**Mini camera quadcopter**

**Who needs it and why**
- We supply a large toy-store chain, which reopens our price every year.
- Its customers want a palm-sized quadcopter that films its own indoor flights.

**Goals**
- 200,000 a year.
- Factory cost at most 9 US dollars, without handset, charging lead and packing, with room to fall each year.
- A fixed forward camera records 720p to a removable card.

**Size and mass**
- Fits a 70 x 70 x 30 mm tray, measured over the turning propellers and the feet.
- At most 20 g ready to fly.

**Flight**
- 3 minutes a charge, at an average of 8 W from a 3.7 V supply.
- Full-throttle lift at least 1.25 times the weight, down to 3.5 V on the supply.
- The pilot can tell front from rear in the air.

**Must work with**
- Our 2.4 GHz handset.
- Our USB charging lead, which holds the charger: 0.3 A, up to 4.2 V, two-pin PicoBlade plug at 1.25 mm pitch. Recharge within 40 minutes.
- A microSD card, 15 x 11 mm, 0.7 mm thick and 1.0 mm at its nail ridge, changed by hand.

**Environment and duty**
- Dry rooms, 5 to 40 °C.
- Knocks into furniture, and falls from 1 m onto a hard floor.

**Service**
- The owner changes a propeller without tools.
- Our repair desk can change one motor without disturbing the others.

**Open**
- Layout, materials, processes and suppliers are the designer's choice.

# The design

**What 70 mm and 8 W allow**

The tray sets the rotors. Four equal discs in a square, 2 mm apart, could be 34 mm across at the 70 mm limit. I take 30 mm, with the motor axes 23 mm from the middle. Neighbouring axes are then 32.5 mm apart, the discs clear each other by 2.5 mm, and together they are 62.5 mm wide. The smaller disc asks about 13 % more ideal hover power (34/30), but leaves 7.5 mm of the tray, and the guard round the blades takes 4 mm of that.

Energy sets the cell. 8 W for 0.05 h is 0.4 Wh, or 108 mAh at 3.7 V. The charging lead sets the other end: at 0.3 A, 40 minutes puts in 200 mAh at the very most, less as the current tapers. A 120 mAh lithium polymer pouch fits between. It measures 17.6 x 15 x 8 mm with its protection board.

I aim at 15 g, but my sum with mouldable walls and the guard comes to about 18 g: motors 5.3, cell 3.6, shells 5.5, and the rest in boards, camera, propellers and screws. I size the drives on 18 g, so each rotor lifts 4.5 g in hover.

**Four small drives**

Brushless motors would last longer, but each needs a three-phase driver. A brushed coreless motor needs one MOSFET, and the cost limit settles it. I choose a 6 x 12 mm motor: 1.5 ohm, 85,000 rpm free at 3.7 V, so its torque constant is 3.7 V / 8,900 rad/s = 0.42 mN m/A. The propeller sits straight on the 0.8 mm shaft, with no gears to buy or break.

I estimate hover at 38,000 rpm and 0.17 mN m, inside the 0.2 mN m rating. That is 0.17/0.42 = 0.40 A, about 0.48 A with friction. Four motors and the electronics draw about 2.1 A, or 7.8 W. At 55,000 rpm a motor needs 0.35 mN m. That is under its 0.5 mN m peak but over its rating, so full throttle is for bursts.

The cell's sag matters more than the motor. With 0.24 ohm in cell and wiring, 3.5 V falls to 3.5 - 2.6 x 0.24 = 2.9 V at the motors. I estimate a lift of 1.3 times the weight there, and 1.8 times on a full cell.

**The board is the frame**

A moulded frame with a small board in the middle would need long motor leads and wiring to lamps at the arm tips. Instead I make the main board X-shaped, in 0.8 mm FR4, and clamp it between two thin shells. Its copper carries the current out to the motors. Flight hardly loads it: 9 g of thrust is 0.09 N, and at the screw hole, 7.8 mm inboard, that gives 0.7 N mm on a section 4.7 x 0.8 mm, or 1.4 MPa if the board worked alone. Falls decide the strength.

The cell goes in a belly under the board. On top it would have to lie over the recorder board, whose upper face is at 16.6 mm. The cell would then reach 24.6 mm, while its corners lie under the discs, where the blades come down to about 23.1 mm.

The recorder's electronics get a second board, 16.6 x 13.8 mm. Side by side, it and the 11.4 x 12 mm card socket would take about 366 mm² of a 24 x 24 mm centre that also needs the radio and charging socket. So it stands above the card socket on a 2 mm board-to-board plug.

It loses about 0.6 W. A closed canopy would hold that in, so five slots over the recorder, 1.2 x 8 mm, let the warm air out. A soft silicone pad, 8 x 12 x 0.8 mm, fills the 0.6 mm gap to the card socket. At 1.5 W/m K that is about 4 K/W, so the pad itself costs 2.5 K even if all the heat takes that way. Canopy ribs keep it pressed.

**Two shells without a slide in either mould**

At 200,000 a year both shells are injection moulded in ABS, with main walls of 0.9 mm below and 1.05 mm above. Side openings would normally call for slides, which cost money in the tool and in every cycle. I shape each opening so that it runs out in the pull direction. The card slot and charging notch are open at the canopy's rim, and the board closes them. The eight belly vents wrap round the bottom edge, so steel from below forms them. The loops at the pod ends have windows that open downward.

Each motor drops from above through a 6.3 mm hole in the board into a cup in the lower shell. Only six crush ribs there, on a 5.8 mm circle, centre the can. Board and collar stand 0.15 mm clear a side, so they don't fight the ribs and only back up the can in a crash. At peak torque the ribs hold 0.5 mN m / 3 mm = 0.17 N, and about twice that while a rotor is jammed. The canopy's collar ends in a lip 0.3 mm above the can, which stops it from leaving.

Four 1.4 x 6 mm screws from below hold the sandwich. Catches at the pod ends overlap their loops by only about 0.16 mm. They keep the ends shut; the screws do the holding.

The canopy also carries the blade guard, a band 1 mm thick and 2.8 mm high that runs round the outside of all four discs, 1 mm off the tips. Two spokes a pod hold it. They are about 1 mm wide and pass at least 1 mm under the blades. They stand beside the catch, because above it they would call for a slide. The guard adds 1 g and needs no tool of its own, but a broken one costs a canopy.

The propellers are moulded in PA6, two of each hand. Three flats in the bore grip the shaft, so that they should push on and pull off by hand.

**Camera, card and wires**

The camera stands in a shallow recess at the nose on a dab of peelable glue. Its tail arches into a flip-lock socket on the recorder. The card socket is soldered to the main board, which takes the push of the hand.

Each motor's leads leave under the can, turn through a slot in the cup floor, rise past a notch in the board and end on lands on top of the arm. Soldering saves four plugs and their sockets. The antenna is 31 mm of wire, a quarter wave at 2.44 GHz, kept on the side away from the card. A lamp at each arm tip, one colour in front and another behind, shows the heading. The model has the lamps' places on the board and their notches in the shell, but not yet the lamps or their colours.

**Building and repairing it**

Solder the cell's leads with the cell beside the board. Then cell and pad go into the belly, followed by main board, motors, thermal pad, recorder, camera, canopy, screws, propellers and card. Apart from the screws and the card, everything enters from above.

To change a motor, pull the propellers, undo four screws, lift the canopy, unsolder two leads and draw out that motor. The cell is harder to reach, because it lies under the main board. I accept that for a low, central mass.

**Check against the brief**

- Tray: met as drawn, 66.5 x 66.5 x 25.7 mm over the guard.
- Mass: about 18 g by estimate, under 20 g; weigh the first article.
- Flight time and power: 0.444 Wh / 8 W = 3.3 minutes if the cell gives its full capacity; to be tested. Hover at 18 g takes 4 x 0.48 x 3.7 + 0.7 = 7.8 W. At 18.5 g it would take 8.0 W, so there is 0.5 g to spare, and the drag of the guard's spokes may use that up. If it does, the shells must lose mass.
- Lift at 3.5 V: estimated 1.32 against 1.25; to be tested on a thrust stand. If the guard's spokes cost as much lift as the 3 % of the discs that they cover, it falls to 1.32 x 0.97 = 1.28. At 20 g the same lift would give only 1.28 x 18/20 = 1.15, so the aircraft must stay under 1.28 x 18/1.25 = 18.4 g.
- Recharge: 0.12 Ah / 0.3 A is 24 minutes plus the taper; to be tested.
- 720p recording: to be tested with the firmware; the chosen camera is rated for it. The picture's upper corners are to be checked for the guard.
- Card: the chosen socket takes it. Changing it by hand is to be tested, since the guard passes 6.6 mm above the card's level and 5.5 mm outside its end.
- Charging plug: the socket is of the right type; to be tested for fit through the canopy's notch and under the guard.
- Handset link: to be tested.
- Heading: to be tested in the air with the lamps fitted.
- 40 °C: to be tested. In a closed canopy I estimate 85 °C at the recorder after a three-minute flight, which leaves no margin. So the canopy has its five slots, each too narrow for a finger; a heat test must show before release that they are enough. The pad passes the heat toward the card, which a child may pull out by hand. The recorder's firmware must therefore watch its processor's temperature and switch the recorder off before the card passes 55 °C; that cut-off isn't in the model yet. The heat test finds the reading that goes with that, and whether it cuts a film short. If it does, the canopy needs more or longer slots. The cell and its wiring lose up to 2.1² x 0.24 = 1.1 W in hover as well, so the same test must show that the cell stays within its maker's temperature limit.
- 5 °C: not shown. The cell's resistance rises in the cold, and the lift at 3.5 V has only 0.03 to spare. I must work that lift out from the maker's cold figures; if it comes below 1.25, the cell must be one of lower resistance.
- Falls and knocks: to be tested; 1 m is 0.18 J with the guard. The loops guard the pods, but the propellers reach further out, where a child's fingers or eyes could meet them. So the guard runs round the outside of the blade tips. A knock that bends it by more than 1 mm lets the blades rub. From above and below, fingers or eyes can still meet the blades. That hazard stays open: either bars must be added over and under the discs, with enough mass saved elsewhere to make up for their weight and for the lift that they block, or the buyer must say whether the toy can be sold without them, which I have yet to ask. The processor stops the motors within 0.1 s when one jams, which is to be tested before release.
- Propeller by hand: to be tested, since I have no figure for the pull that frees it.
- One motor at a time: to be tested. The other three stay in place, but the new can must hold on ribs that are already crushed.
- Cost: not costed, so neither the 9 dollars nor the yearly fall is shown; both need suppliers' prices before release. The board as frame, brushed motors, soldered leads and moulds without slides serve it.

The collars are another weak spot: their walls thin to about 0.5 mm round the motors and need watching when the mould is filled.

design.py (build123d, millimetres) builds the pieces and their assembly, and ends with product, the parts list, where each made piece names the folder of its shop programs. Its other words: bodies: what moves as one, the first standing still; joins: how the copies of a body hold; joints: a tree, each at 0 in the pose drawn; holds_by: the pair that keeps a setting, or hand, or load; flexible: thin and springy; stops: copies that meet at the end of a range; cables: drawn only; order: each copy with the way it comes from, and how far; show: about six seconds of the product at work; comes_out: pulls right out; bends: pressed aside as the other moves; yearly: how many are made in a year; spec: the ratings, loads, sizes and flows of such a product; drives: what moves each axis; balances: it walks, flies, swims or balances. Part 1 of 2:

FILE: design.py
"""Mini camera quadcopter. The lens looks along -y, the card slot faces +x, the feet stand on z = 0."""

import math
from copy import deepcopy
from functools import cache

from build123d import *


# ---- Layout. On an arm, "out" runs from the motor's axis away from the middle, and "across" square to that.
ARM = 23.0  # middle to motor axis
ARM_ANGLES = (-45, -135, 135, 45)  # front left, front right, rear right, rear left
ROTORS = ("front left rotor", "front right rotor", "rear right rotor", "rear left rotor")
HANDS = (-1, 1, -1, 1)  # seen from above: -1 clockwise (A), 1 anticlockwise (B)
BLADE_ANGLES = (42, -43, 49, -36)
ARM_WIDTH = 6.4
BODY = 24.0  # the centre body, square at the seam
POD_R = 4.6
SEAM = 13.0  # rim of the lower shell, underside of the main board, axis of the lens
BOARD_T = 0.8
DECK = SEAM + BOARD_T
WALL, CANOPY_WALL = 0.9, 1.05
DRAFT = 3.0

# ---- Canopy
CROWN, CROWN_R = 21.3, 78.0  # the cross-shaped back and its dome
BACK_BEND, BACK_EDGE_R = 9.0, 1.6
CHEEK_TOP, CHEEK_R, CHEEK_EDGE_R = 20.3, 45.0, 2.2  # the cheeks between the arms
SCOOP = 1.3  # finger scoop at the card slot; it flares out by 1.5 times this at the arms
SCOOP_R = ((BODY / 2) ** 2 + (2.5 * SCOOP) ** 2) / (5 * SCOOP)
SCOOP_X = BODY / 2 - SCOOP + SCOOP_R
SHOULDER, SHOULDER_R = 18.4, 4.25
COLLAR_TOP, COLLAR_LIP, COLLAR_R, COLLAR_HOLE = 20.9, 20.0, 3.6, 4.6
BLEND_R = 0.5
SKIRT_WIDTH = 12.4  # hides the board's edge beside the lens
SKIRT_GAP = 0.15  # so that the canopy seats on the board and not on its skirt
SLOT_WIDTH, SLOT_TOP = 13.6, 16.1
THROAT_WIDTH, THROAT_X, THROAT_LAND = 12.1, 10.65, 0.45  # the slot's roof and cheeks funnel the microSD card to its socket, and end in a land
THROAT_PLAY = 0.25  # over the card and over its socket: the socket alone places the card, and the canopy stands clear
CATCH_WIDTH, CATCH_R, CATCH_H = 3.4, 5.05, 0.6  # it bends its loop by 0.16, and its top slopes at 45 degrees so that the canopy pulls off again
KEEPER_X, KEEPER_Y, KEEPER_L, KEEPER_T, KEEPER_PLAY = 7.1, 6.3, 1.8, 1.4, 0.15  # four short ribs keep the recorder on its plug and pad
WEB_T = 1.4  # ties each screw boss to the arm's walls
HEAT_SLOTS, HEAT_SLOT_PITCH, HEAT_SLOT_W, HEAT_SLOT_L = 5, 2.6, 1.2, 8.0  # over the recorder, too narrow for a finger

# ---- Blade guard, moulded with the canopy
GUARD_R, GUARD_T, GUARD_FOOT, GUARD_TOP = 16.0, 1.0, 22.0, 24.8  # 1 mm outside the blade tips
GUARD_INSIDE = ARM / math.sqrt(2) + 3.0  # half the square that is left open inside the band
SPOKE_TURN, SPOKE_W, SPOKE_ROOT = 60, 1.2, 16.9  # beside the catch and its loop, so that the mould needs no slide

# ---- Nose
NOSE_FRONT, NOSE_D, NOSE_BORE = -13.6, 6.9, 5.4
NOSE_ROOT, NOSE_SIDE, NOSE_CORNER = -11.4, 7.8, 1.4

# ---- Lower shell
ARM_UNDER, ARM_EDGE_R = 9.7, 1.0
BELLY_X, BELLY_Y, BELLY_BOTTOM, BELLY_CORNER, BELLY_EDGE_R = 21.0, 18.8, 2.1, 1.8, 0.6
BELLY_BLEND_R, POD_BLEND_R = 0.4, 0.6
VENT_PITCH, VENT_WIDTH, VENT_TOP, VENT_REACH = 7.1, 2.7, 6.8, 3.0
CUP_BOTTOM, CUP_R, CUP_WAIST, CUP_WAIST_R = 6.3, 3.75, 8.6, 3.85
LEG_FOOT, LEG_ROOT = (0.0, 2.8, 1.6, 3.5), (11.0, 3.6, 0.5, 3.75)  # height, width, inner and outer face across
LEG_RIB_WIDTH, LEG_RIB_FOOT, LEG_RIB_TOP = 1.3, 3.8, 4.4
LOOP_WIDTH, LOOP_WINDOW, LOOP_IN, LOOP_OUT = 6.8, 4.5, 4.9, 6.1
LOOP_ROOT, LOOP_BAR, LOOP_TOP, LOOP_EDGE_R = 9.4, 14.7, 16.3, 0.45
LAMP_OUT, LAMP_NOTCH_WIDTH, LAMP_NOTCH_DEPTH = 3.9, 3.0, 1.0
DUCT_OUT, DUCT_WIDTH, DUCT_BOTTOM, DUCT_EDGE_R = -5.1, 3.9, 7.9, 0.7  # the motor's leads rise in it
LEAD_SLOT, LEAD_SLOT_END = 1.9, -0.3  # through the cup's floor, clear of the legs' roots

# ---- Screws, 1.4 x 6 thread-forming, from below at the arm roots
SCREW_OUT, SCREW_SEAT, SCREW_D, SCREW_L, SCREW_HEAD_D, SCREW_HEAD_H = -7.8, 11.9, 1.4, 6.0, 2.7, 1.1
SCREW_PILOT, SCREW_CLEAR, SCREW_WELL = 1.1, 1.7, 3.0
BOSS_D, LOWER_BOSS_D = 3.1, 5.0
PILOT_END = 18.7  # cored up to the canopy's wall, so that its back does not sink

# ---- Motor, 6 x 12 coreless, built on the underside of its rear cap
MOTOR_D, MOTOR_L, MOTOR_FOOT = 6.0, 12.0, 7.7
MOTOR_TOP = MOTOR_FOOT + MOTOR_L
GRIP_RIBS, GRIP_D, GRIP_TOP = 6, 5.8, 10.4  # crush ribs in the lower cup alone place the can, and hold it against thrust and torque
MOTOR_HOLE = MOTOR_D + 0.3  # board, cup wall and collar all clear the can by 0.15 a side, and back it up in a crash
SHAFT_D, SHAFT_OUT = 0.8, 4.6
CAN_WALL, CAP_FLANGE, CAP_H, CAP_ROOM_D = 0.3, 0.6, 1.8, 4.2
SLEEVE_D, SLEEVE_FOOT, BUSH_D, BUSH_L = 2.2, 2.9, 1.6, 1.0
MAGNET_D, MAGNET_L = 4.0, 7.2
WINDING_BORE, WINDING_D, WINDING_FOOT, WINDING_L = 4.4, 5.1, 2.1, 9.0
COMMUTATOR_D, BRUSH_T = 1.3, 0.1

# ---- Propeller, built on the underside of its hub
HUB_Z, HUB_R, HUB_FOOT_R, HUB_H = 21.0, 1.55, 1.45, 4.7
HUB_BORE, HUB_GRIP_D, HUB_BORE_DEPTH = 0.9, 0.7, MOTOR_TOP + SHAFT_OUT - HUB_Z  # three flats in the bore grip the 0.8 mm shaft
BLADE_Z, BLADE_PITCH, BLADE_STEEPEST = 2.7, 15.0, 0.45
BLADE_LAND, BLADE_CAMBER = 0.2, 0.05  # thickness of the edges; rise of the middle line, in chords
# Blade sections: radius, leading edge, trailing edge, thickness at mid chord (0.6 is the least wall that nylon is moulded to here)
BLADE = [(0.8, 1.0, -1.1, 1.2), (2.5, 1.3, -1.55, 0.85), (5.0, 1.65, -2.2, 0.7), (8.0, 1.85, -2.6, 0.65), (11.0, 1.75, -2.4, 0.6),
         (13.0, 1.45, -1.9, 0.6), (14.3, 0.95, -1.2, 0.5), (14.8, 0.55, -0.7, 0.4), (15.0, 0.2, -0.3, 0.3)]

# ---- Camera
LENS_FRONT, LENS_D, PUPIL_D = -12.9, 5.2, 1.3
CAMERA_SIDE, CAMERA_FRONT, CAMERA_BACK, SENSOR_T = 6.0, -10.6, -9.4, 0.4
CAMERA_REAR, CAMERA_PLAY = CAMERA_BACK + SENSOR_T, 0.15  # it stands in a pocket ahead of the belly's wall, out of the cell's reach
TAIL_W, TAIL_T, TAIL_BEND, TAIL_ARCH, TAIL_LAP = 6.6, 0.12, 0.9, 18.1, 1.8  # 21 ways at 0.3; the arch is 2 mm of slack
TAIL_END_T, STIFFENER_L = 0.2, 2.3  # a stiffener on its back brings the end to the thickness that the Hirose FH26 socket clamps

# ---- Boards and what they carry
BOARD_TIP_R, BOARD_LOBE_R, BOARD_FRONT, BOARD_CORNER = 4.8, 3.8, -10.7, 0.6
CAMERA_NOTCH_WIDTH, CAMERA_NOTCH_BACK = 7.0, CAMERA_REAR + 0.25
LEAD_NOTCH_WIDTH, LEAD_NOTCH_OUT = 1.7, -4.1  # in each motor hole: the motor goes in and comes out from above, with its leads
STACK_AT, STACK_H, STACK_PINS, STACK_PITCH = (-5.1, 2.7), 2.0, 12, 0.4  # Hirose DF40 board-to-board pair
STACK_SOCKET, STACK_PLUG = (5.0, 2.9, 1.9), (3.9, 1.85, 1.1)
RECORDER_AT, RECORDER_X, RECORDER_Y, RECORDER_Z, RECORDER_CORNER = 0.5, 16.6, 13.8, DECK + STACK_H, 0.8
RECORDER_TOP = RECORDER_Z + BOARD_T
TAIL_MOUTH, TAIL_SOCKET, TAIL_Z = -5.8, (7.8, 3.2, 1.0), RECORDER_TOP + 0.45  # Hirose FH26 flip-lock socket
CARD_L, CARD_W, CARD_T, CARD_GRIP_T = 15.0, 11.0, 0.7, 1.0  # microSD
CARD_SOCKET_X, CARD_SOCKET_L, CARD_SOCKET_W, CARD_SOCKET_H = 4.0, 11.4, 12.0, 1.4  # microSD push-pull socket, on the main board
CARD_SOCKET_END, CARD_SOCKET_SHEET, CARD_SOCKET_FLOOR, CARD_SOCKET_RAMP = 0.5, 0.15, 0.45, 1.0
CARD_MOUTH, CARD_TOP = CARD_SOCKET_X + CARD_SOCKET_L / 2, DECK + CARD_SOCKET_H - CARD_SOCKET_SHEET
CARD_X, CARD_Z = CARD_MOUTH - CARD_SOCKET_L + CARD_SOCKET_END, CARD_TOP - CARD_T  # its nail ridge faces up, 1.4 outside the canopy's scoop
CONTACTS, CONTACT_PITCH, CONTACT_Y = 8, 1.1, -0.7  # microSD
CONTACT_TIP, CONTACT_L, CONTACT_ROOT, CONTACT_T, CONTACT_PRESS = -3.8, 5.0, 0.25, 0.1, 0.2
CHARGE_X, CHARGE_FACE, CHARGE_W, CHARGE_L, CHARGE_H, CHARGE_PITCH = -4.2, 11.6, 4.25, 4.2, 3.4, 1.25  # takes a two-pin PicoBlade plug
WING_SPAN, WING_L, WING_H, WING_SETBACK = 7.25, 2.8, 1.6, 0.4  # the side wings of the PicoBlade 53261 socket, which carry its solder tabs
WING_NOTCH_WIDTH = 8.5  # the foot of the canopy's notch clears the wings and their solder
SWITCH_FACE, SWITCH_L, SWITCH_W, SWITCH_H, SWITCH_TRAVEL = 10.9, 6.7, 2.6, 1.4, 1.5
KNOB_W, KNOB_L, KNOB_H = 1.3, 2.0, 0.8
POUCH_L, CELL_HEAD, CELL_W, CELL_H, CELL_Z = 16.0, 1.6, 15.0, 8.0, BELLY_BOTTOM + WALL
CELL_L, CELL_HEAD_H = POUCH_L + CELL_HEAD, 6.2  # the finished pack at its largest; the belly leaves it 0.4 at each end and 0.6 at each side
CELL_PAD, FOAM_CORNER = (14.0, 13.0, 3.0), 0.6  # covers the pouch against the board's parts, squeezed by 33 %
RECORDER_PAD = (8.0, CARD_SOCKET_W, 0.8)  # thermal pad across the card socket's walls, squeezed by 25 %: it leads the recorder's heat to the socket and the main board
# Solder lands of the leads
MOTOR_PAD_OUT, MOTOR_PAD_ACROSS = -5.3, 0.75
CELL_LEAD_X, CELL_LEAD_Y = -9.8, (1.8, 4.2)  # plus, minus
ANTENNA_FEED, ANTENNA_X, ANTENNA_Y, ANTENNA_Z, ANTENNA_END = (-9.1, -8.7), -9.5, 8.6, 17.5, 2.0  # 31 mm of wire, a quarter wave at 2.44 GHz

BASE = (Align.CENTER, Align.CENTER, Align.MIN)


def on_arm(angle, out=0.0, across=0.0, z=0.0):
    """A point on the arm at that angle."""
    c, s = math.cos(math.radians(angle)), math.sin(math.radians(angle))
    return [(ARM + out) * c - across * s, (ARM + out) * s + across * c, z]


def at_pods(feature):
    """A feature that is drawn about one motor's axis, repeated on all four arms."""
    return [Rot(0, 0, angle) * Pos(ARM, 0) * deepcopy(feature) for angle in ARM_ANGLES]


def turned(*points):
    """A solid of revolution about z from (radius, height) points."""
    with BuildPart() as solid:
        with BuildSketch(Plane.XZ):
            Polygon(*points, align=None)
        revolve(axis=Axis.Z)
    return solid.part


def drafted(x, y, length, width, z0, z1, corner=0.0, draft=DRAFT):
    """A block of that size at z0 that narrows toward z1."""
    with BuildPart() as block:
        with BuildSketch(Plane.XY.offset(z0)), Locations((x, y)):
            RectangleRounded(length, width, corner) if corner else Rectangle(length, width)
        extrude(amount=z1 - z0, taper=draft)
    return block.part


def dome(top, radius):
    with BuildPart() as ball:
        with Locations((0, 0, top - radius)):
            Sphere(radius, rotation=(90, 90, 0))
    return ball.part


def frame_plan(inset=0.0):
    """The centre body and the four arms, as they lie in the seam."""
    with BuildSketch() as plan:
        Rectangle(BODY - 2 * inset, BODY - 2 * inset)
        for angle in (45, -45):
            Rectangle(2 * ARM, ARM_WIDTH - 2 * inset, rotation=angle)
        fillet(plan.vertices().sort_by_distance((0, 0, 0))[:8], BOARD_CORNER + inset)
    return plan.sketch


def nose():
    """The lens housing, square at its root and round at its mouth. The seam halves it."""
    with BuildPart() as housing:
        with BuildSketch(Plane.XZ.offset(-NOSE_ROOT)), Locations((0, SEAM)):
            RectangleRounded(NOSE_SIDE, NOSE_SIDE, NOSE_CORNER)
        with BuildSketch(Plane.XZ.offset(-NOSE_FRONT)), Locations((0, SEAM)):
            RectangleRounded(NOSE_D, NOSE_D, NOSE_D / 2 - 0.15)
        loft(ruled=True)
        extrude(housing.faces().sort_by(Axis.Y)[-1], amount=3.0)
    return housing.part


def lens_bore():
    with BuildPart() as bore:
        with BuildSketch(Plane.XZ.offset(-CAMERA_FRONT - 0.5)), Locations((0, SEAM)):
            Circle(NOSE_BORE / 2)
        extrude(amount=CAMERA_FRONT - NOSE_FRONT + 1)
    return bore.part


# ======== Canopy
def canopy_back(inset):
    with BuildPart() as back:
        with BuildSketch(Plane.XY.offset(SEAM)) as plan:
            for angle in (45, -45):
                Rectangle(2 * ARM, ARM_WIDTH - 2 * inset, rotation=angle)
            fillet(plan.vertices().sort_by_distance((0, 0, 0))[:4], BACK_BEND + inset)
        extrude(amount=CROWN - SEAM + 1, taper=DRAFT)
        add(dome(CROWN - inset, CROWN_R - inset), mode=Mode.INTERSECT)
        rim = back.faces().filter_by(GeomType.SPHERE).edges()
        fillet([e for e in rim if math.hypot(e.center().X, e.center().Y) < ARM - 2], BACK_EDGE_R - inset)
    return back.part


def canopy_cheeks(inset):
    half = BODY / 2 - inset
    flare = half + 1.5 * SCOOP
    with BuildPart() as cheeks:
        with BuildSketch(Plane.XY.offset(SEAM)):
            with BuildLine():
                Polyline((flare, half), (-half, half), (-half, -half), (flare, -half))
                ThreePointArc((flare, -half), (half - SCOOP, 0), (flare, half))
            make_face()
        extrude(amount=CROWN - SEAM, taper=DRAFT)
        add(dome(CHEEK_TOP - inset, CHEEK_R - inset), mode=Mode.INTERSECT)
        fillet(cheeks.faces().filter_by(GeomType.SPHERE).edges(), CHEEK_EDGE_R - inset)
    return cheeks.part


def canopy_pod():
    with BuildPart() as pod:
        with BuildSketch(Plane.XZ) as profile:
            with BuildLine():
                Polyline((POD_R, SEAM), (0, SEAM), (0, COLLAR_TOP), (COLLAR_R, COLLAR_TOP), (COLLAR_R + 0.15, SHOULDER + 0.4), (SHOULDER_R, SHOULDER))
                ThreePointArc((SHOULDER_R, SHOULDER), (POD_R - 0.1, (SHOULDER + SEAM) / 2), (POD_R, SEAM))
            make_face()
            fillet(profile.vertices().filter_by_position(Axis.X, 1, POD_R).filter_by_position(Axis.Y, DECK, CROWN), 0.45)
        revolve(axis=Axis.Z)
        # The catch that snaps under the lower shell's loop
        with BuildSketch(Plane.XY.offset(DECK)):
            Rectangle(CATCH_R + 1, CATCH_WIDTH, align=(Align.MIN, Align.CENTER))
        width = extrude(amount=CATCH_H + 1, taper=DRAFT, mode=Mode.PRIVATE)
        add(turned((1, DECK), (CATCH_R, DECK), (CATCH_R - 0.02, DECK + CATCH_H), (CATCH_R - 0.82, DECK + CATCH_H + 0.8), (1, DECK + CATCH_H + 0.8)) & width)
    return pod.part


@cache
def canopy_skin():
    with BuildPart() as skin:
        add(canopy_back(0))
        for swelling in (canopy_cheeks(0), at_pods(canopy_pod())):
            add(swelling)
            fillet([edge for edge in skin.edges(Select.NEW) if (edge @ 0.5).Z > SEAM + 0.01], BLEND_R)
        add(nose())
        split(bisect_by=Plane.XY.offset(SEAM))
    return skin.part


@cache
def canopy_room():
    """The hollow under the canopy, with its screw bosses and ribs standing in it."""
    with BuildPart() as pod_room:
        add(turned((0, SEAM), (POD_R - CANOPY_WALL, SEAM), (MOTOR_HOLE / 2 + 0.07, SHOULDER - 0.9), (MOTOR_HOLE / 2, COLLAR_LIP), (0, COLLAR_LIP)))
        fillet(pod_room.edges().group_by(Axis.Z)[-1], 0.3)
    with BuildPart() as boss:
        add(turned((0, DECK), (BOSS_D / 2, DECK), (BOSS_D / 2 + 0.08, CROWN), (0, CROWN)))
        add(drafted(0, 0, WEB_T, ARM_WIDTH, CROWN, DECK, draft=0.7))
        add(turned((0, DECK), (SCREW_PILOT / 2 + 0.15, DECK), (SCREW_PILOT / 2, DECK + 0.15), (SCREW_PILOT / 2 - 0.03, PILOT_END), (0, PILOT_END)), mode=Mode.SUBTRACT)
    with BuildPart() as ribs:
        for x, play in ((KEEPER_X, 0), (-KEEPER_X, KEEPER_PLAY)):
            for y in (KEEPER_Y, -KEEPER_Y):
                add(drafted(RECORDER_AT + x, y, KEEPER_L, KEEPER_T, CROWN, RECORDER_TOP + play, draft=0.7))
    with BuildPart() as throat:
        land_r = SCOOP_R + CANOPY_WALL + THROAT_LAND
        add(Pos(SCOOP_X, 0) * turned((0, SEAM), (land_r, SEAM), (land_r + (CROWN - SEAM) * math.tan(math.radians(DRAFT)), CROWN), (0, CROWN)))
        add(drafted(BODY / 2, 0, BODY / 2, SLOT_WIDTH + 1.4, CROWN, SEAM, draft=0.7), mode=Mode.INTERSECT)
    with BuildPart() as room:
        add(canopy_back(CANOPY_WALL))
        add(canopy_cheeks(CANOPY_WALL))
        add(at_pods(pod_room.part))
        add(at_pods(Pos(SCREW_OUT, 0) * boss.part), mode=Mode.SUBTRACT)
        add([ribs.part, throat.part], mode=Mode.SUBTRACT)
    return room.part


def card_slot():
    """A funnel with the main board as its floor, from the slot's full size down to the socket's mouth. Its roof slopes at 45 degrees."""
    inner, outer, throat_top = CARD_MOUTH - 1, BODY / 2 + 2, CARD_TOP + THROAT_PLAY
    skin_r = SCOOP_R + (SLOT_TOP - SEAM) * math.tan(math.radians(DRAFT))
    deep_r = skin_r + SLOT_TOP - throat_top
    with BuildPart() as slot:
        with BuildSketch(Plane.XY.offset(DECK)):
            half = [(inner, THROAT_WIDTH / 2), (THROAT_X, THROAT_WIDTH / 2), (THROAT_X + (SLOT_WIDTH - THROAT_WIDTH) / 2, SLOT_WIDTH / 2), (outer, SLOT_WIDTH / 2)]
            Polygon(*[(x, -y) for x, y in half], *reversed(half), align=None)
        extrude(amount=SLOT_TOP - DECK + 0.5, taper=DRAFT)
        roof = turned((0, DECK), (deep_r + 3, DECK), (deep_r + 3, throat_top), (deep_r, throat_top), (skin_r - 0.2, SLOT_TOP + 0.2), (0, SLOT_TOP + 0.2))
        add(Pos(SCOOP_X, 0) * roof, mode=Mode.INTERSECT)
        for over, height in ((0.2, CARD_SOCKET_H + THROAT_PLAY), (0.4, 0.4)):  # room for the socket and for its solder
            add(drafted(CARD_MOUTH + over - 1, 0, 2, CARD_SOCKET_W + 2 * over + 0.2, DECK, DECK + height))
    return slot.part


@cache
def canopy_underside():
    """All that is open downward: the board's layer but for the skirt, the lens bore, the card slot and the charge socket's stepped notch."""
    with BuildPart() as below:
        with Locations((0, 0, SEAM - 1)):
            Box(3 * ARM, 3 * ARM, BOARD_T + 1, align=BASE)
        add(drafted(0, -BODY / 2 - 1, SKIRT_WIDTH, 6, DECK, SEAM + SKIRT_GAP), mode=Mode.SUBTRACT)
        add(lens_bore())
        add(card_slot())
        for width, height in ((CHARGE_W + 0.8, CHARGE_H), (WING_NOTCH_WIDTH, WING_H)):
            add(drafted(CHARGE_X, BODY / 2 - 0.5, width, 4, DECK, DECK + height + 0.3))
    return below.part


def collar_hole():
    return turned((0, COLLAR_LIP), (COLLAR_HOLE / 2 - 0.05, COLLAR_LIP), (COLLAR_HOLE / 2, COLLAR_TOP - 0.2), (COLLAR_HOLE / 2 + 0.2, COLLAR_TOP), (0, COLLAR_TOP))


def blade_guard():
    """A band round the outside of the four discs, on two spokes a pod that pass under the blades."""
    with BuildPart() as spoke:
        add(turned((POD_R - 0.6, SEAM), (POD_R + 0.1, SEAM), (POD_R + 0.1, DECK), (GUARD_R + 0.8, GUARD_FOOT - 0.2), (GUARD_R + 0.8, GUARD_FOOT + 1.2), (POD_R - 0.6, SPOKE_ROOT)))
        add(drafted(GUARD_R / 2 + 1, 0, GUARD_R + 2, SPOKE_W, SEAM, GUARD_TOP, draft=0.7), mode=Mode.INTERSECT)
    with BuildPart() as guard:
        add(at_pods(turned((0, GUARD_FOOT), (GUARD_R + GUARD_T, GUARD_FOOT), (GUARD_R + GUARD_T - 0.05, GUARD_TOP), (0, GUARD_TOP))))
        add(at_pods(turned((0, GUARD_FOOT - 1), (GUARD_R, GUARD_FOOT - 1), (GUARD_R + 0.08, GUARD_TOP + 1), (0, GUARD_TOP + 1))), mode=Mode.SUBTRACT)
        with Locations((0, 0, GUARD_FOOT - 1)):
            Box(2 * GUARD_INSIDE, 2 * GUARD_INSIDE, GUARD_TOP - GUARD_FOOT + 2, align=BASE, mode=Mode.SUBTRACT)
        for turn in (SPOKE_TURN, -SPOKE_TURN):
            add(at_pods(Rot(0, 0, turn) * spoke.part))
    return guard.part


def make_canopy():
    with BuildPart() as canopy:
        add(canopy_skin())
        add(blade_guard())
        add(canopy_room(), mode=Mode.SUBTRACT)
        add(canopy_underside(), mode=Mode.SUBTRACT)
        add(at_pods(collar_hole()), mode=Mode.SUBTRACT)
        for k in range(HEAT_SLOTS):
            add(drafted((k - (HEAT_SLOTS - 1) / 2) * HEAT_SLOT_PITCH, 0, HEAT_SLOT_W, HEAT_SLOT_L, CROWN + 0.2, CROWN - 2, 0.5), mode=Mode.SUBTRACT)
    return canopy.part


# ======== Lower shell
def lower_tray(inset):
    with BuildPart() as tray:
        with BuildSketch(Plane.XY.offset(SEAM)):
            add(frame_plan(inset))
        extrude(amount=ARM_UNDER + inset - SEAM, taper=DRAFT)
        fillet(tray.edges().group_by(Axis.Z)[0], max(ARM_EDGE_R - inset, 0.3))
    return tray.part


def belly(inset):
    with BuildPart() as box:
        add(drafted(0, 0, BELLY_X - 2 * inset, BELLY_Y - 2 * inset, ARM_UNDER + 1.5, BELLY_BOTTOM + inset, BELLY_CORNER - inset))
        fillet(box.edges().group_by(Axis.Z)[0], max(BELLY_EDGE_R - inset, 0.25))
    return box.part


def leg():
    with BuildPart() as blade:
        for z, width, inner, outer in (LEG_FOOT, LEG_ROOT):
            with BuildSketch(Plane.XY.offset(z)), Locations((0, (inner + outer) / 2)):
                RectangleRounded(width, outer - inner, 0.85)
        loft(ruled=True)
        fillet(blade.edges().group_by(Axis.Z)[0], 0.8)
    with BuildPart() as ribbed:
        for z, width, outer in ((0.9, LEG_RIB_WIDTH - 0.2, LEG_RIB_FOOT), (SEAM - 1, LEG_RIB_WIDTH + 0.2, LEG_RIB_TOP)):
            with BuildSketch(Plane.XY.offset(z)), Locations((0, outer - 0.7)):
                RectangleRounded(width, 1.4, 0.45)
        loft(ruled=True)
        fillet(ribbed.edges().group_by(Axis.Z)[0], 0.35)
        add(blade.part)
    return ribbed.part


def loop_window():
    """The gap between a loop's posts, open downward."""
    depth = LOOP_BAR - CUP_WAIST
    with BuildPart() as window:
        with BuildSketch(Plane.YZ), Locations((0, LOOP_BAR)):
            Trapezoid(LOOP_WINDOW + 2 * depth * math.tan(math.radians(DRAFT)), depth, 90 - DRAFT, align=(Align.CENTER, Align.MAX))
        extrude(amount=LOOP_OUT + 1)
    return window.part


def end_loop():
    """The bumper at a pod's end. Its bar holds the canopy's catch, and a ramp on the bar leads the catch in."""
    half = LOOP_WIDTH / 2
    with BuildPart() as bumper:
        with BuildSketch(Plane.XZ) as profile:
            Polygon((0, LOOP_ROOT), (CUP_R, LOOP_ROOT), (LOOP_OUT + 0.03, SEAM - 0.85), (LOOP_OUT - 0.1, LOOP_TOP + 1), (0, LOOP_TOP + 1), align=None)
            fillet(profile.vertices().sort_by(Axis.X)[-1], 2.0)
        revolve(axis=Axis.Z)
        with BuildSketch(Plane.YZ.offset(1)) as face:
            Polygon((half - 0.1, CUP_WAIST), (half, SEAM), (half - 0.1, LOOP_TOP), (0.1 - half, LOOP_TOP), (-half, SEAM), (0.1 - half, CUP_WAIST), align=None)
            fillet(face.vertices().group_by(Axis.Y)[-1], 0.9)
            fillet(face.vertices().filter_by_position(Axis.Y, SEAM - 0.1, SEAM + 0.1), 8)
        extrude(amount=LOOP_OUT, mode=Mode.INTERSECT)
        curved = [(edge, edge @ 0.5) for edge in bumper.edges() if edge.geom_type != GeomType.LINE]
        fillet([edge for edge, p in curved if p.X > 2 and math.hypot(p.X, p.Y) > CUP_R + 0.2 and (abs(p.Y) > half - 0.9 or p.Z > LOOP_TOP - 0.01)], LOOP_EDGE_R)
        add(turned((0, SEAM), (LOOP_IN - 0.05, SEAM), (LOOP_IN, LOOP_TOP - 0.9), (LOOP_IN + 0.42, LOOP_TOP + 0.1), (0, LOOP_TOP + 0.1)), mode=Mode.SUBTRACT)
        add(loop_window(), mode=Mode.SUBTRACT)
    return bumper.part


def lower_cup():
    with BuildPart() as cup:
        with BuildSketch(Plane.XZ) as profile:
            Polygon((0, SEAM), (0, CUP_BOTTOM), (CUP_R, CUP_BOTTOM), (CUP_WAIST_R, CUP_WAIST), (POD_R - 0.07, SEAM - 1.5), (POD_R, SEAM), align=None)
            fillet(profile.vertices().group_by(Axis.Y)[0].sort_by(Axis.X)[-1], 0.8)
            fillet(profile.vertices().filter_by_position(Axis.Y, CUP_WAIST - 0.1, SEAM - 1), 6.0)
        revolve(axis=Axis.Z)
    return cup.part


def lead_duct():
    with BuildPart() as duct:
        add(drafted(DUCT_OUT + 1.6, 0, 3.2, DUCT_WIDTH, ARM_UNDER + 0.5, DUCT_BOTTOM, 1.0))
        fillet(duct.edges().group_by(Axis.Z)[0], DUCT_EDGE_R)
    return duct.part


@cache
def lower_skin():
    with BuildPart() as skin:
        add(lower_tray(0))
        add(belly(0))
        fillet(skin.edges(Select.NEW), BELLY_BLEND_R)
        add(at_pods(lower_cup()))
        fillet([edge for edge in skin.edges(Select.NEW) if (edge @ 0.5).Z < SEAM - 0.01], POD_BLEND_R)
        add(nose())
        split(bisect_by=Plane.XY.offset(SEAM), keep=Keep.BOTTOM)
        one_leg = leg()
        for feature in (one_leg, Rot(0, 0, 180) * one_leg, lead_duct(), end_loop()):
            add(at_pods(feature))
    return skin.part


def grip_rib():
    """A V-rib with a narrow crest. Its top slopes back into the cup's wall and leads the motor in."""
    crest = GRIP_D / 2
    with BuildPart() as rib:
        for z, back in ((MOTOR_FOOT - 0.1, 0), (GRIP_TOP, 0), (GRIP_TOP + 1.3, 0.8)):
            with BuildSketch(Plane.XY.offset(z)), Locations((crest + back, 0)):
                Polygon((0, -0.04), (0.6, -0.35), (0.6, 0.35), (0, 0.04), align=None)
        loft(ruled=True)
    return rib.part


@cache
def lower_room():
    """All that is open upward: the hollow with its screw bosses, the motor seats, the lead slots, the camera's pocket and the notches."""
    with BuildPart() as pod_room:
        add(turned((0, MOTOR_FOOT), (MOTOR_HOLE / 2, MOTOR_FOOT), (MOTOR_HOLE / 2 + 0.04, ARM_UNDER), (POD_R - WALL - 0.1, SEAM - 1.3), (POD_R - WALL, SEAM), (0, SEAM)))
        fillet(pod_room.edges().group_by(Axis.Z)[0], 0.2)
        for k in range(GRIP_RIBS):
            add(grip_rib(), rotation=(0, 0, (k + 0.5) * 360 / GRIP_RIBS), mode=Mode.SUBTRACT)
        slot = LEAD_SLOT_END - DUCT_OUT - WALL + 0.2
        add(drafted(LEAD_SLOT_END - slot / 2, 0, slot, LEAD_SLOT, ARM_UNDER + WALL + 0.1, CUP_BOTTOM, 0.6, draft=2.5))
        add(drafted(POD_R - 0.9, 0, 2.2, LAMP_NOTCH_WIDTH, SEAM, SEAM - LAMP_NOTCH_DEPTH))
    boss = turned((0, ARM_UNDER), (LOWER_BOSS_D / 2 + 0.05, ARM_UNDER), (LOWER_BOSS_D / 2 - 0.05, SEAM), (0, SEAM))
    with BuildPart() as room:
        add(lower_tray(WALL))
        add(belly(WALL))
        add(at_pods(Pos(SCREW_OUT, 0) * boss), mode=Mode.SUBTRACT)
        add(at_pods(pod_room.part))
        add(drafted(0, (CAMERA_FRONT + CAMERA_REAR) / 2, CAMERA_SIDE + 2 * CAMERA_PLAY, CAMERA_REAR - CAMERA_FRONT + 2 * CAMERA_PLAY,
                    SEAM - CAMERA_SIDE / 2 - 0.05, SEAM, draft=-DRAFT))
        add(lens_bore())
        add(drafted(0, BODY / 2 - 0.4, SWITCH_L + 0.8, 2, SEAM, SEAM - SWITCH_H - 0.3))
        split(bisect_by=Plane.XY.offset(SEAM), keep=Keep.BOTTOM)
    return room.part


@cache
def lower_openings():
    """All that is open downward: eight vents round the belly's edge and four screw wells."""
    with BuildPart() as openings:
        for turn, half in ((0, BELLY_X / 2), (90, BELLY_Y / 2), (180, BELLY_X / 2), (270, BELLY_Y / 2)):
            for across in (VENT_PITCH / 2, -VENT_PITCH / 2):
                add(drafted(half - VENT_REACH / 2 + 1, across, VENT_REACH + 2, VENT_WIDTH, BELLY_BOTTOM, VENT_TOP, VENT_WIDTH / 2 - 0.2, draft=1.5), rotation=(0, 0, turn))
        well = turned((0, ARM_UNDER), (SCREW_WELL / 2 + 0.05, ARM_UNDER), (SCREW_WELL / 2, SCREW_SEAT), (SCREW_CLEAR / 2 + 0.02, SCREW_SEAT), (SCREW_CLEAR / 2, SEAM), (0, SEAM))
        add(at_pods(Pos(SCREW_OUT, 0) * well))
    return openings.part


def make_lower_shell():
    with BuildPart() as shell:
        add(lower_skin())
        add(lower_room(), mode=Mode.SUBTRACT)
        add(lower_openings(), mode=Mode.SUBTRACT)
    return shell.part


# ======== Propellers
def blade_slope(radius):
    return min(BLADE_PITCH / (2 * math.pi * radius), BLADE_STEEPEST)


def blade_point(hand, radius, y, up):
    """A point of the section at that radius: y along the chord, and up from it."""
    return hand * y, BLADE_Z + y * blade_slope(radius) + up


def propeller(hand):
    with BuildPart() as blade:
        for radius, lead, trail, thick in BLADE:
            middle, camber = (lead + trail) / 2, BLADE_CAMBER * (lead - trail)
            with BuildSketch(Plane.YZ.offset(radius)):
                with BuildLine():
                    for face in (0.5, -0.5):
                        Spline(*(blade_point(hand, radius, y, up) for y, up in ((lead, face * BLADE_LAND), (middle, camber + face * thick), (trail, face * BLADE_LAND))))
                    for y in (lead, trail):
                        Line(*(blade_point(hand, radius, y, face * BLADE_LAND) for face in (0.5, -0.5)))
                make_face()
        loft()
    with BuildPart() as prop:
        with BuildSketch(Plane.XZ):
            with BuildLine():
                Polyline((0, HUB_H), (0, 1.0), (HUB_BORE / 2 + 0.15, 0), (HUB_FOOT_R, 0), (HUB_R, BLADE_Z - 0.9), (HUB_R, HUB_H - HUB_R + 0.2))
                EllipticalCenterArc((0, HUB_H - HUB_R + 0.2), HUB_R, HUB_R - 0.2, start_angle=0, arc_size=90)
            make_face()
        revolve(axis=Axis.Z)
        for turn in (0, 180):
            add(deepcopy(blade.part), rotation=(0, 0, turn))
        with BuildSketch():
            Circle(HUB_BORE / 2)
            RegularPolygon(HUB_GRIP_D / 2, 3, major_radius=False, mode=Mode.INTERSECT)
        extrude(amount=HUB_BORE_DEPTH, mode=Mode.SUBTRACT)
    return prop.part


def make_propeller_a():
    return propeller(-1)


def make_propeller_b():
    return propeller(1)


# ======== Boards and pads
def make_main_board():
    with BuildPart() as board:
        with BuildSketch() as plan:
            add(frame_plan())
            with PolarLocations(ARM, 4, start_angle=45):
                Circle(POD_R)
            with PolarLocations(ARM + BOARD_TIP_R - BOARD_LOBE_R, 4, start_angle=45):
                Circle(BOARD_LOBE_R)  # carries the lamp
            fillet([v for v in plan.vertices() if ARM - POD_R < math.hypot(v.X, v.Y) < ARM - 2], BOARD_CORNER)
            for width, back in ((SKIRT_WIDTH + 0.8, BOARD_FRONT), (CAMERA_NOTCH_WIDTH, CAMERA_NOTCH_BACK)):
                with Locations((0, back)):
                    RectangleRounded(width, 6, 0.5, align=(Align.CENTER, Align.MAX), mode=Mode.SUBTRACT)
            for radius, d in ((ARM, MOTOR_HOLE), (ARM + SCREW_OUT, SCREW_CLEAR)):
                with PolarLocations(radius, 4, start_angle=45):
                    Circle(d / 2, mode=Mode.SUBTRACT)
            with PolarLocations(ARM + LEAD_NOTCH_OUT, 4, start_angle=45):
                RectangleRounded(-LEAD_NOTCH_OUT, LEAD_NOTCH_WIDTH, 0.5, align=(Align.MIN, Align.CENTER), mode=Mode.SUBTRACT)
        extrude(amount=BOARD_T)
    return board.part


def make_recorder_board():
    with BuildPart() as board:
        with BuildSketch(), Locations((RECORDER_AT, 0)):
            RectangleRounded(RECORDER_X, RECORDER_Y, RECORDER_CORNER)
        extrude(amount=BOARD_T)
    return board.part


def foam_pad(length, width, thickness):
    with BuildPart() as pad:
        with BuildSketch():
            RectangleRounded(length, width, FOAM_CORNER)
        extrude(amount=thickness)
    return pad.part


def make_cell_pad():
    return foam_pad(*CELL_PAD)


def make_recorder_pad():
    return foam_pad(*RECORDER_PAD)


# ======== Bought: the motor
def tube(outer_d, inner_d, z, length):
    with BuildPart() as ring:
        with BuildSketch(Plane.XY.offset(z)):
            Circle(outer_d / 2)
            Circle(inner_d / 2, mode=Mode.SUBTRACT)
        extrude(amount=length)
    return ring.part


def make_motor_can():
    with BuildPart() as can:
        add(tube(MOTOR_D, SLEEVE_D, CAP_FLANGE, MOTOR_L - CAP_FLANGE))
        fillet(can.edges().group_by(Axis.Z)[-1].sort_by(SortBy.LENGTH)[-1], 0.35)
        with Locations((0, 0, CAP_FLANGE)):
            Cylinder(MOTOR_D / 2 - CAN_WALL, MOTOR_L - CAP_FLANGE - CAN_WALL, align=BASE, mode=Mode.SUBTRACT)
        add(tube(SLEEVE_D + 2 * CAN_WALL, SLEEVE_D, MOTOR_L - 1.1, 1.1 - CAN_WALL))
    return can.part


def make_motor_sleeve():
    return tube(SLEEVE_D, BUSH_D, SLEEVE_FOOT, MOTOR_L - SLEEVE_FOOT)


def make_motor_magnet():
    return tube(MAGNET_D, SLEEVE_D, SLEEVE_FOOT + 0.2, MAGNET_L)


def make_motor_bush():
    return tube(BUSH_D, SHAFT_D + 0.03, 0, BUSH_L)


def make_motor_cap():
    with BuildPart() as cap:
        Cylinder(MOTOR_D / 2, CAP_FLANGE, align=BASE)
        chamfer(cap.edges().group_by(Axis.Z)[0], 0.2)
        add(tube(MOTOR_D - 2 * CAN_WALL, CAP_ROOM_D, CAP_FLANGE, CAP_H - CAP_FLANGE))
    return cap.part


def make_motor_brush():
    with BuildPart() as brush:
        with BuildSketch(Plane.XY.offset(CAP_FLANGE + 0.4)):
            with Locations((-0.5, COMMUTATOR_D / 2)):
                Rectangle(CAP_ROOM_D, BRUSH_T, align=(Align.MIN, Align.MIN))
            Circle(CAP_ROOM_D / 2, mode=Mode.INTERSECT)
        extrude(amount=0.6)
    return brush.part


def make_motor_shaft():
    with BuildPart() as shaft:
        with Locations((0, 0, CAP_FLANGE)):
            Cylinder(SHAFT_D / 2, MOTOR_L + SHAFT_OUT - CAP_FLANGE, align=BASE)
        chamfer(shaft.edges().filter_by(GeomType.CIRCLE), 0.1)
    return shaft.part


def make_motor_commutator():
    with BuildPart() as commutator:
        add(tube(COMMUTATOR_D, SHAFT_D, CAP_FLANGE + 0.2, WINDING_FOOT - CAP_FLANGE))
        add(tube(WINDING_BORE, SHAFT_D, WINDING_FOOT, SLEEVE_FOOT - WINDING_FOOT - 0.1))
    return commutator.part


def make_motor_winding():
    return tube(WINDING_D, WINDING_BORE, WINDING_FOOT, WINDING_L)


# ======== Bought: the camera, built where it sits
def across_lens(y):
    """A sketch plane square to the lens; it extrudes toward the front."""
    return Plane.XZ.offset(-y).shift_origin((0, y, SEAM))


def make_camera_barrel():
    with BuildPart() as barrel:
        with BuildSketch(across_lens(CAMERA_BACK)):
            RectangleRounded(CAMERA_SIDE, CAMERA_SIDE, 0.3)
        extrude(amount=CAMERA_BACK - CAMERA_FRONT)
        with BuildSketch(across_lens(CAMERA_FRONT)):
            Circle(LENS_D / 2)
        extrude(amount=CAMERA_FRONT - LENS_FRONT)
        chamfer(barrel.edges().group_by(Axis.Y)[0], 0.2)
        with Locations(across_lens(LENS_FRONT)):
            CounterSinkHole(PUPIL_D / 2, PUPIL_D / 2 + 0.25, counter_sink_angle=110)
        with BuildSketch(across_lens(CAMERA_BACK)):
            Circle(LENS_D / 2 - 0.8)
        extrude(amount=CAMERA_BACK - LENS_FRONT - 0.5, mode=Mode.SUBTRACT)
    return barrel.part


def make_camera_lens():
    with BuildPart() as lens:
        with BuildSketch(across_lens(CAMERA_FRONT)):
            Circle(LENS_D / 2 - 0.8)
        extrude(amount=CAMERA_FRONT - LENS_FRONT - 0.5)
        with BuildSketch(across_lens(LENS_FRONT + 0.5)):
            Circle(PUPIL_D / 2)
        extrude(amount=0.3)
        fillet(lens.edges().group_by(Axis.Y)[0], 0.25)
    return lens.part


def make_image_sensor():
    with BuildPart() as sensor:
        with BuildSketch(across_lens(CAMERA_REAR)):
            RectangleRounded(CAMERA_SIDE, CAMERA_SIDE, 0.3)
        extrude(amount=SENSOR_T)
        with BuildSketch(across_lens(CAMERA_BACK)):
            Rectangle(2.7, 2.0)
        extrude(amount=0.5)
    return sensor.part


def make_camera_tail():
    """It rises from the sensor's back, arches over, and drops into its socket."""
    y, rise, end = CAMERA_REAR + TAIL_T / 2, TAIL_ARCH - TAIL_BEND, TAIL_MOUTH + TAIL_LAP
    dip = math.degrees(math.acos(1 - (TAIL_ARCH - TAIL_Z) / (2 * TAIL_BEND)))
    with BuildPart() as tail:
        with BuildLine(Plane.YZ) as path:
            run = Line((y, SEAM + 1.5), (y, rise))
            for turn in (-90 - dip, dip):
                run = JernArc(run @ 1, run % 1, TAIL_BEND, turn)
            Line(((run @ 1).Y, TAIL_Z), (end, TAIL_Z))
        with BuildSketch(Plane.XY.offset(SEAM + 1.5)), Locations((0, y)):
            Rectangle(TAIL_W, TAIL_T)
        sweep(path=path.line)
        with Locations((0, end, TAIL_Z - TAIL_T / 2)):
            Box(TAIL_W, STIFFENER_L, TAIL_END_T, align=(Align.CENTER, Align.MAX, Align.MIN))
    return tail.part


# ======== Bought: cell, sockets, card, switch and screw
def cell_block(x0, x1, inset):
    with BuildPart() as block:
        with Locations(((x0 + x1) / 2, 0, inset)):
            Box(x1 - x0, CELL_W - 2 * inset, CELL_H - 2 * inset, align=BASE)
        fillet(block.edges(), 1.2 - inset)
    return block.part


def make_cell():
    return cell_block(CELL_L / 2 - POUCH_L, CELL_L / 2, 0.04)


def make_cell_head():
    """The protection board on the folded tabs, under its wrap of tape."""
    with BuildPart() as head:
        add(cell_block(-CELL_L / 2, 0, 0))
        split(bisect_by=Plane.YZ.offset(-VENT_PITCH / 2 + 0.5), keep=Keep.BOTTOM)
        add(make_cell(), mode=Mode.SUBTRACT)
        with Locations((CELL_HEAD - CELL_L / 2, 0, CELL_HEAD_H)):
            Box(CELL_L, CELL_W, CELL_H, align=(Align.MAX, Align.CENTER, Align.MIN), mode=Mode.SUBTRACT)
    return head.part


def make_card_socket():
    """A ramp in its floor lifts a card that is slid in along the board."""
    mouth, roof = CARD_SOCKET_L / 2, CARD_SOCKET_H - CARD_SOCKET_SHEET
    with BuildPart() as socket:
        Box(CARD_SOCKET_L, CARD_SOCKET_W, CARD_SOCKET_H, align=BASE)
        with BuildSketch(Plane.XZ):
            Polygon((CARD_SOCKET_END - mouth, CARD_SOCKET_FLOOR), (mouth - CARD_SOCKET_RAMP, CARD_SOCKET_FLOOR), (mouth, 0.05),
                    (mouth, roof + 0.1), (mouth - 0.3, roof), (CARD_SOCKET_END - mouth, roof), align=None)
        extrude(amount=CARD_W / 2 + 0.05, both=True, mode=Mode.SUBTRACT)
        with Locations((CONTACT_TIP - 0.3, CONTACT_Y, CONTACT_ROOT)):
            Box(CONTACT_L + 1.3, CONTACTS * CONTACT_PITCH + 0.2, CARD_T, align=(Align.MIN, Align.CENTER, Align.MIN), mode=Mode.SUBTRACT)
    return socket.part


def make_card_contacts():
    """Eight leaves at the microSD's pitch. The card presses their bows down as it slides in."""
    root, bow = CONTACT_TIP + CONTACT_L, CARD_Z - DECK + CONTACT_PRESS - CONTACT_T
    leaf = [(root, CONTACT_ROOT), (CONTACT_TIP + 0.8, bow), (CONTACT_TIP, bow - 0.2)]
    with BuildPart() as contacts:
        with Locations((root, CONTACT_Y, CONTACT_ROOT)):
            Box(1, CONTACTS * CONTACT_PITCH, CONTACT_T, align=(Align.MIN, Align.CENTER, Align.MIN))
        with BuildSketch(*[Plane.XZ.offset((k - (CONTACTS - 1) / 2) * CONTACT_PITCH - CONTACT_Y) for k in range(CONTACTS)]):
            Polygon(*leaf, *[(x, z + CONTACT_T) for x, z in reversed(leaf)], align=None)
        extrude(amount=0.25, both=True)
    return contacts.part


def make_card():
    half = CARD_W / 2
    with BuildPart() as card:
        with BuildSketch() as outline:
            Polygon((0, -half), (CARD_L, -half), (CARD_L, half), (9.8, half), (9.1, half - 0.7), (7.9, half - 0.7), (7.9, half), (6.4, half),
                    (5.1, half - 1.3), (0, half - 1.3), align=None)
            fillet(outline.vertices().group_by(Axis.X)[0] + outline.vertices().group_by(Axis.X)[-1], 0.8)
        extrude(amount=CARD_T)
        with BuildSketch(Plane.XZ):
            Polygon((0, 0), (0.4, 0), (0, 0.2), align=None)
        extrude(amount=half, both=True, mode=Mode.SUBTRACT)
        with BuildSketch(), Locations((CARD_L - 1, 0)):
            RectangleRounded(1.6, CARD_W - 1, 0.5)
        extrude(amount=CARD_GRIP_T)
    return card.part


def make_stack_socket():
    with BuildPart() as socket:
        Box(*STACK_SOCKET, align=BASE)
        with Locations((0, 0, STACK_H - STACK_PLUG[2])):
            Box(*STACK_PLUG, align=BASE, mode=Mode.SUBTRACT)
        chamfer(socket.faces().sort_by(Axis.Z)[-1].inner_wires()[0].edges(), 0.3)
    return socket.part


def make_stack_plug():
    """It hangs under z = 0."""
    with BuildPart() as plug:
        Box(*STACK_PLUG, align=(Align.CENTER, Align.CENTER, Align.MAX))
        chamfer(plug.edges().group_by(Axis.Z)[0], 0.15)
    return plug.part


def make_tail_socket():
    """Its mouth lies in y = 0 and faces -y."""
    front = (Align.CENTER, Align.MIN, Align.MIN)
    with BuildPart() as socket:
        Box(*TAIL_SOCKET, align=front)
        with Locations((0, 0, TAIL_Z - RECORDER_TOP - TAIL_T / 2)):
            Box(TAIL_W + 0.06, TAIL_LAP, TAIL_SOCKET[2], align=front, mode=Mode.SUBTRACT)
    return socket.part


def make_tail_lock():
    """The socket's flap, shut on the tail."""
    underside = TAIL_Z - RECORDER_TOP - TAIL_T / 2 + TAIL_END_T
    with BuildPart() as flap:
        with Locations((0, 0, underside)):
            Box(TAIL_W + 0.06, TAIL_LAP, TAIL_SOCKET[2] - underside, align=(Align.CENTER, Align.MIN, Align.MIN))
    return flap.part


def make_charge_socket():
    """Its mouth lies in y = 0 and faces +y."""
    rear = (Align.CENTER, Align.MAX, Align.MIN)
    with BuildPart() as socket:
        Box(CHARGE_W, CHARGE_L, CHARGE_H, align=rear)
        with Locations((0, -1.0, 0)):
            Box(CHARGE_W + 3.4, 2.2, WING_H, align=rear)
        with Locations((0, -WING_SETBACK, 0)):
            Box(WING_SPAN, WING_L, WING_H, align=rear)
        with Locations((0, 0, 0.5)):
            Box(CHARGE_W - 1, CHARGE_L - 1, CHARGE_H - 1, align=rear, mode=Mode.SUBTRACT)
        with Locations((0, -0.9, 1.5)), GridLocations(CHARGE_PITCH, 0, 2, 1):
            Box(0.3, CHARGE_L - 1, 0.4, align=rear)
    return socket.part


def make_switch_body():
    """Its face lies in y = 0 and it hangs under z = 0."""
    rear = (Align.CENTER, Align.MAX, Align.CENTER)
    with BuildPart() as body:
        with Locations((0, 0, -SWITCH_H / 2)):
            Box(SWITCH_L, SWITCH_W, SWITCH_H, align=rear)
            Box(KNOB_W + SWITCH_TRAVEL + 0.1, 0.5, KNOB_H + 0.06, align=rear, mode=Mode.SUBTRACT)
        with Locations((0, -0.3, -SWITCH_H / 2)):
            Box(3 + SWITCH_TRAVEL, SWITCH_W - 0.8, SWITCH_H - 0.4, align=rear, mode=Mode.SUBTRACT)
    return body.part


def make_switch_slider():
    with BuildPart() as slider:
        with Locations((0, -0.33, -SWITCH_H / 2)):
            Box(3, SWITCH_W - 0.86, SWITCH_H - 0.44, align=(Align.CENTER, Align.MAX, Align.CENTER))
            Box(KNOB_W, KNOB_L + 0.33, KNOB_H, align=(Align.CENTER, Align.MIN, Align.CENTER))
    return slider.part


def make_screw():
    with BuildPart() as screw:
        add(turned((0, -SCREW_L), (0.15, -SCREW_L), (SCREW_D / 2, 1.1 - SCREW_L), (SCREW_D / 2, 0), (SCREW_HEAD_D / 2, 0), (SCREW_HEAD_D / 2, SCREW_HEAD_H), (0, SCREW_HEAD_H)))
        fillet(screw.edges().group_by(Axis.Z)[-1], 0.5)
        with BuildSketch(Plane.XY.offset(SCREW_HEAD_H)):
            for turn in (0, 90):
                Rectangle(1.5, 0.35, rotation=turn)
        extrude(amount=-0.7, mode=Mode.SUBTRACT)
    return screw.part

if __name__ == "__main__":
    motors = [Location(on_arm(angle, z=MOTOR_FOOT), angle) for angle in ARM_ANGLES]
    hubs = [Location(on_arm(angle, z=HUB_Z), turn) for angle, turn in zip(ARM_ANGLES, BLADE_ANGLES)]
    can, sleeve, magnet, bush, cap, brush = make_motor_can(), make_motor_sleeve(), make_motor_magnet(), make_motor_bush(), make_motor_cap(), make_motor_brush()
    shaft, commutator, winding = make_motor_shaft(), make_motor_commutator(), make_motor_winding()
    propeller_a, propeller_b, screw = make_propeller_a(), make_propeller_b(), make_screw()
    assembly = Compound(children=[
        Location() * make_lower_shell(),  # Lower shell-1
        Location() * make_canopy(),  # Canopy-1
        Location((0, 0, SEAM)) * make_main_board(),  # Main board-1
        Location((0, 0, RECORDER_Z)) * make_recorder_board(),  # Recorder board-1
        *[hub * propeller_a for hub in hubs[0::2]],  # Propeller A
        *[hub * propeller_b for hub in hubs[1::2]],  # Propeller B
        *[place * can for place in motors],  # Motor can
        *[place * sleeve for place in motors],  # Motor sleeve
        *[place * magnet for place in motors],  # Motor stator magnet
        *[place * Pos(0, 0, z) * bush for z in (SLEEVE_FOOT, MOTOR_L - BUSH_L) for place in motors],  # Motor bush
        *[place * cap for place in motors],  # Motor cap
        *[place * Rot(0, 0, turn) * brush for turn in (0, 180) for place in motors],  # Motor brush
        *[place * shaft for place in motors],  # Motor shaft
        *[place * commutator for place in motors],  # Motor commutator
        *[place * winding for place in motors],  # Motor winding
        Location() * make_camera_barrel(),  # Camera barrel-1
        Location() * make_camera_lens(),  # Camera lens-1
        Location() * make_image_sensor(),  # Image sensor-1
        Location() * make_camera_tail(),  # Camera tail-1
        Location((0, 0, CELL_Z)) * make_cell(),  # Cell-1
        Location((0, 0, CELL_Z)) * make_cell_head(),  # Cell head-1
        Location((CELL_HEAD / 2, 0, SEAM - CELL_PAD[2])) * make_cell_pad(),  # Cell pad-1
        Location((CARD_SOCKET_X, 0, DECK + CARD_SOCKET_H)) * make_recorder_pad(),  # Recorder pad-1
        Location((*STACK_AT, DECK)) * make_stack_socket(),  # Stack socket-1
        Location((*STACK_AT, RECORDER_Z)) * make_stack_plug(),  # Stack plug-1
        Location((0, TAIL_MOUTH, RECORDER_TOP)) * make_tail_socket(),  # Tail socket-1
        Location((0, TAIL_MOUTH, RECORDER_TOP)) * make_tail_lock(),  # Tail lock-1
        Location((CARD_SOCKET_X, 0, DECK)) * make_card_socket(),  # Card socket-1
        Location((CARD_SOCKET_X, 0, DECK)) * make_card_contacts(),  # Card contacts-1
        Location((CARD_X, 0, CARD_Z)) * make_card(),  # Memory card-1
        Location((CHARGE_X, CHARGE_FACE, DECK)) * make_charge_socket(),  # Charge socket-1
        Location((0, SWITCH_FACE, SEAM)) * make_switch_body(),  # Power switch-1
        Location((-SWITCH_TRAVEL / 2, SWITCH_FACE, SEAM)) * make_switch_slider(),  # Power switch slider-1
        *[Location(on_arm(angle, SCREW_OUT, z=SCREW_SEAT), (180, 0, 0)) * screw for angle in ARM_ANGLES],  # Screw
    ])


def motor_fixed(k):
    return [f"Motor {part}-{k}" for part in ("can", "sleeve", "stator magnet", "cap")] + [f"Motor {part}-{k + n}" for part in ("bush", "brush") for n in (0, 4)]


def motor_moving(k):
    return [f"Motor {part}-{k}" for part in ("shaft", "commutator", "winding")]


def motor_lead(angle, side, colour):
    """From the rear cap through the floor's slot, up the duct and through the board's notch, and in a loop of slack onto its land."""
    inward = [-math.cos(math.radians(angle)), -math.sin(math.radians(angle)), 0]
    across, bend, rise = side * 0.4, 1.2, -3.5
    return {"d": 0.4, "finish": f"{colour} plastic", "through": [
        ["airframe", on_arm(angle, rise + 2 * bend, across, MOTOR_FOOT), DOWN],
        ["airframe", on_arm(angle, rise + bend, across, MOTOR_FOOT - bend), inward],
        ["airframe", on_arm(angle, rise, across, MOTOR_FOOT), UP],
        ["airframe", on_arm(angle, rise, across, DECK + 1), UP],
        ["airframe", on_arm(angle, rise - bend, side * 0.6, DECK + 1 + bend), inward],
        ["airframe", on_arm(angle, rise - 2 * bend, side * MOTOR_PAD_ACROSS, DECK + 1), DOWN],
        ["airframe", on_arm(angle, rise - 2 * bend, side * MOTOR_PAD_ACROSS, DECK), DOWN]]}


def cell_lead(start, lane, land, colour):
    """From the front of the cell's head, along the tray to its land: long enough to be soldered with the cell lying beside the board."""
    foot, bend = CELL_Z + CELL_HEAD_H, 2.4
    return {"d": 0.8, "finish": f"{colour} plastic", "through": [
        ["airframe", [(CELL_HEAD - CELL_L) / 2, start, foot], UP],
        ["airframe", [lane, start + bend + 1, foot + bend], REARWARD],
        ["airframe", [lane, land - 3, foot + bend], REARWARD],
        ["airframe", [lane, land + 0.5, SEAM - 0.4], REARWARD]]}


def antenna():
    """Stiff insulated wire that keeps its bends: up from its land, along the right cheek and the rear, on the side away from the card."""
    bend = 1.8
    return {"d": 0.5, "finish": "grey plastic", "through": [
        ["airframe", [*ANTENNA_FEED, DECK], UP],
        ["airframe", [*ANTENNA_FEED, ANTENNA_Z - bend], UP],
        ["airframe", [ANTENNA_X, ANTENNA_FEED[1] + bend, ANTENNA_Z], REARWARD],
        ["airframe", [ANTENNA_X, ANTENNA_Y - bend, ANTENNA_Z], REARWARD],
        ["airframe", [ANTENNA_X + bend, ANTENNA_Y, ANTENNA_Z], [1, 0, 0]],
        ["airframe", [ANTENNA_END, ANTENNA_Y, ANTENNA_Z], [1, 0, 0]]]}


MOTOR = "coreless brushed DC motor 0612, 3.7 V 1 A, 55000 rpm at 0.35 mN m (1.5 ohm, 85000 rpm free)"
CAMERA = "CMOS camera module 720p with JPEG encoder, 6 x 6 x 3.9 mm, 3.3, 2.8 and 1.5 V, with 21-way flexible tail, its end stiffened to 0.2 mm"
CELL = "lithium polymer cell 801516, 3.7 V 0.12 Ah 30C (60C for 10 s, 3C charge), with protection circuit, 17.6 x 15 x 8 mm at most over board and tape"
TAIL_CONNECTOR = "flip-lock FPC socket, 21 ways at 0.3 mm (Hirose FH26-21S)"
SWITCH = "slide switch SPDT, surface-mount, with detent, 6 V 0.3 A"
SOCKET = "microSD socket, push-pull, with sprung contacts (Molex 104031)"
PROPELLERS = ["Propeller A-1", "Propeller B-1", "Propeller A-2", "Propeller B-2"]
CAMERA_PARTS = ["Camera barrel-1", "Camera lens-1", "Image sensor-1", "Camera tail-1"]
UP, DOWN, REARWARD = [0, 0, 1], [0, 0, -1], [0, 1, 0]
TOP_SPEED = 55000 * 6  # degrees a second

product = {
    "name": "Mini camera quadcopter (toy drone)",
    # The aircraft alone: its hand transmitter, USB charger and the processors' firmware are left out
    "yearly": 200000,
    "pieces": {
        "Lower shell": {"folder": "lower_shell", "material": "ABS", "finish": "white plastic"},
        "Canopy": {"folder": "canopy", "material": "ABS", "finish": "#cf202b plastic"},
        "Main board": {"folder": "main_board", "material": "FR4", "finish": "green plastic"},
        "Recorder board": {"folder": "recorder_board", "material": "FR4", "finish": "green plastic"},
        "Propeller A": {"folder": "propeller_a", "material": "PA6", "finish": "white plastic"},
        "Propeller B": {"folder": "propeller_b", "material": "PA6", "finish": "white plastic"},
        "Cell pad": {"folder": "cell_pad", "material": "foam", "finish": "black foam"},
        "Recorder pad": {"folder": "recorder_pad", "material": "silicone", "finish": "grey silicone"},  # soft thermal gap filler, 1.5 W/m K, 30 Shore 00
        "Motor can": {"bought": MOTOR, "material": "steel", "finish": "nickel", "grams": 0.48},
        "Motor sleeve": {"bought": MOTOR, "material": "brass", "finish": "brass", "grams": 0.13},
        "Motor stator magnet": {"bought": MOTOR, "material": "neodymium", "finish": "dark grey paint", "grams": 0.4},
        "Motor bush": {"bought": MOTOR, "material": "sintered bronze", "finish": "bronze", "grams": 0.01},
        "Motor cap": {"bought": MOTOR, "material": "PA6", "finish": "white plastic", "grams": 0.03},
        "Motor brush": {"bought": MOTOR, "material": "phosphor bronze", "finish": "brass"},
        "Motor shaft": {"bought": MOTOR, "material": "stainless steel 420", "finish": "stainless steel", "grams": 0.06},
        "Motor commutator": {"bought": MOTOR, "material": "PA6", "finish": "black plastic", "grams": 0.02},
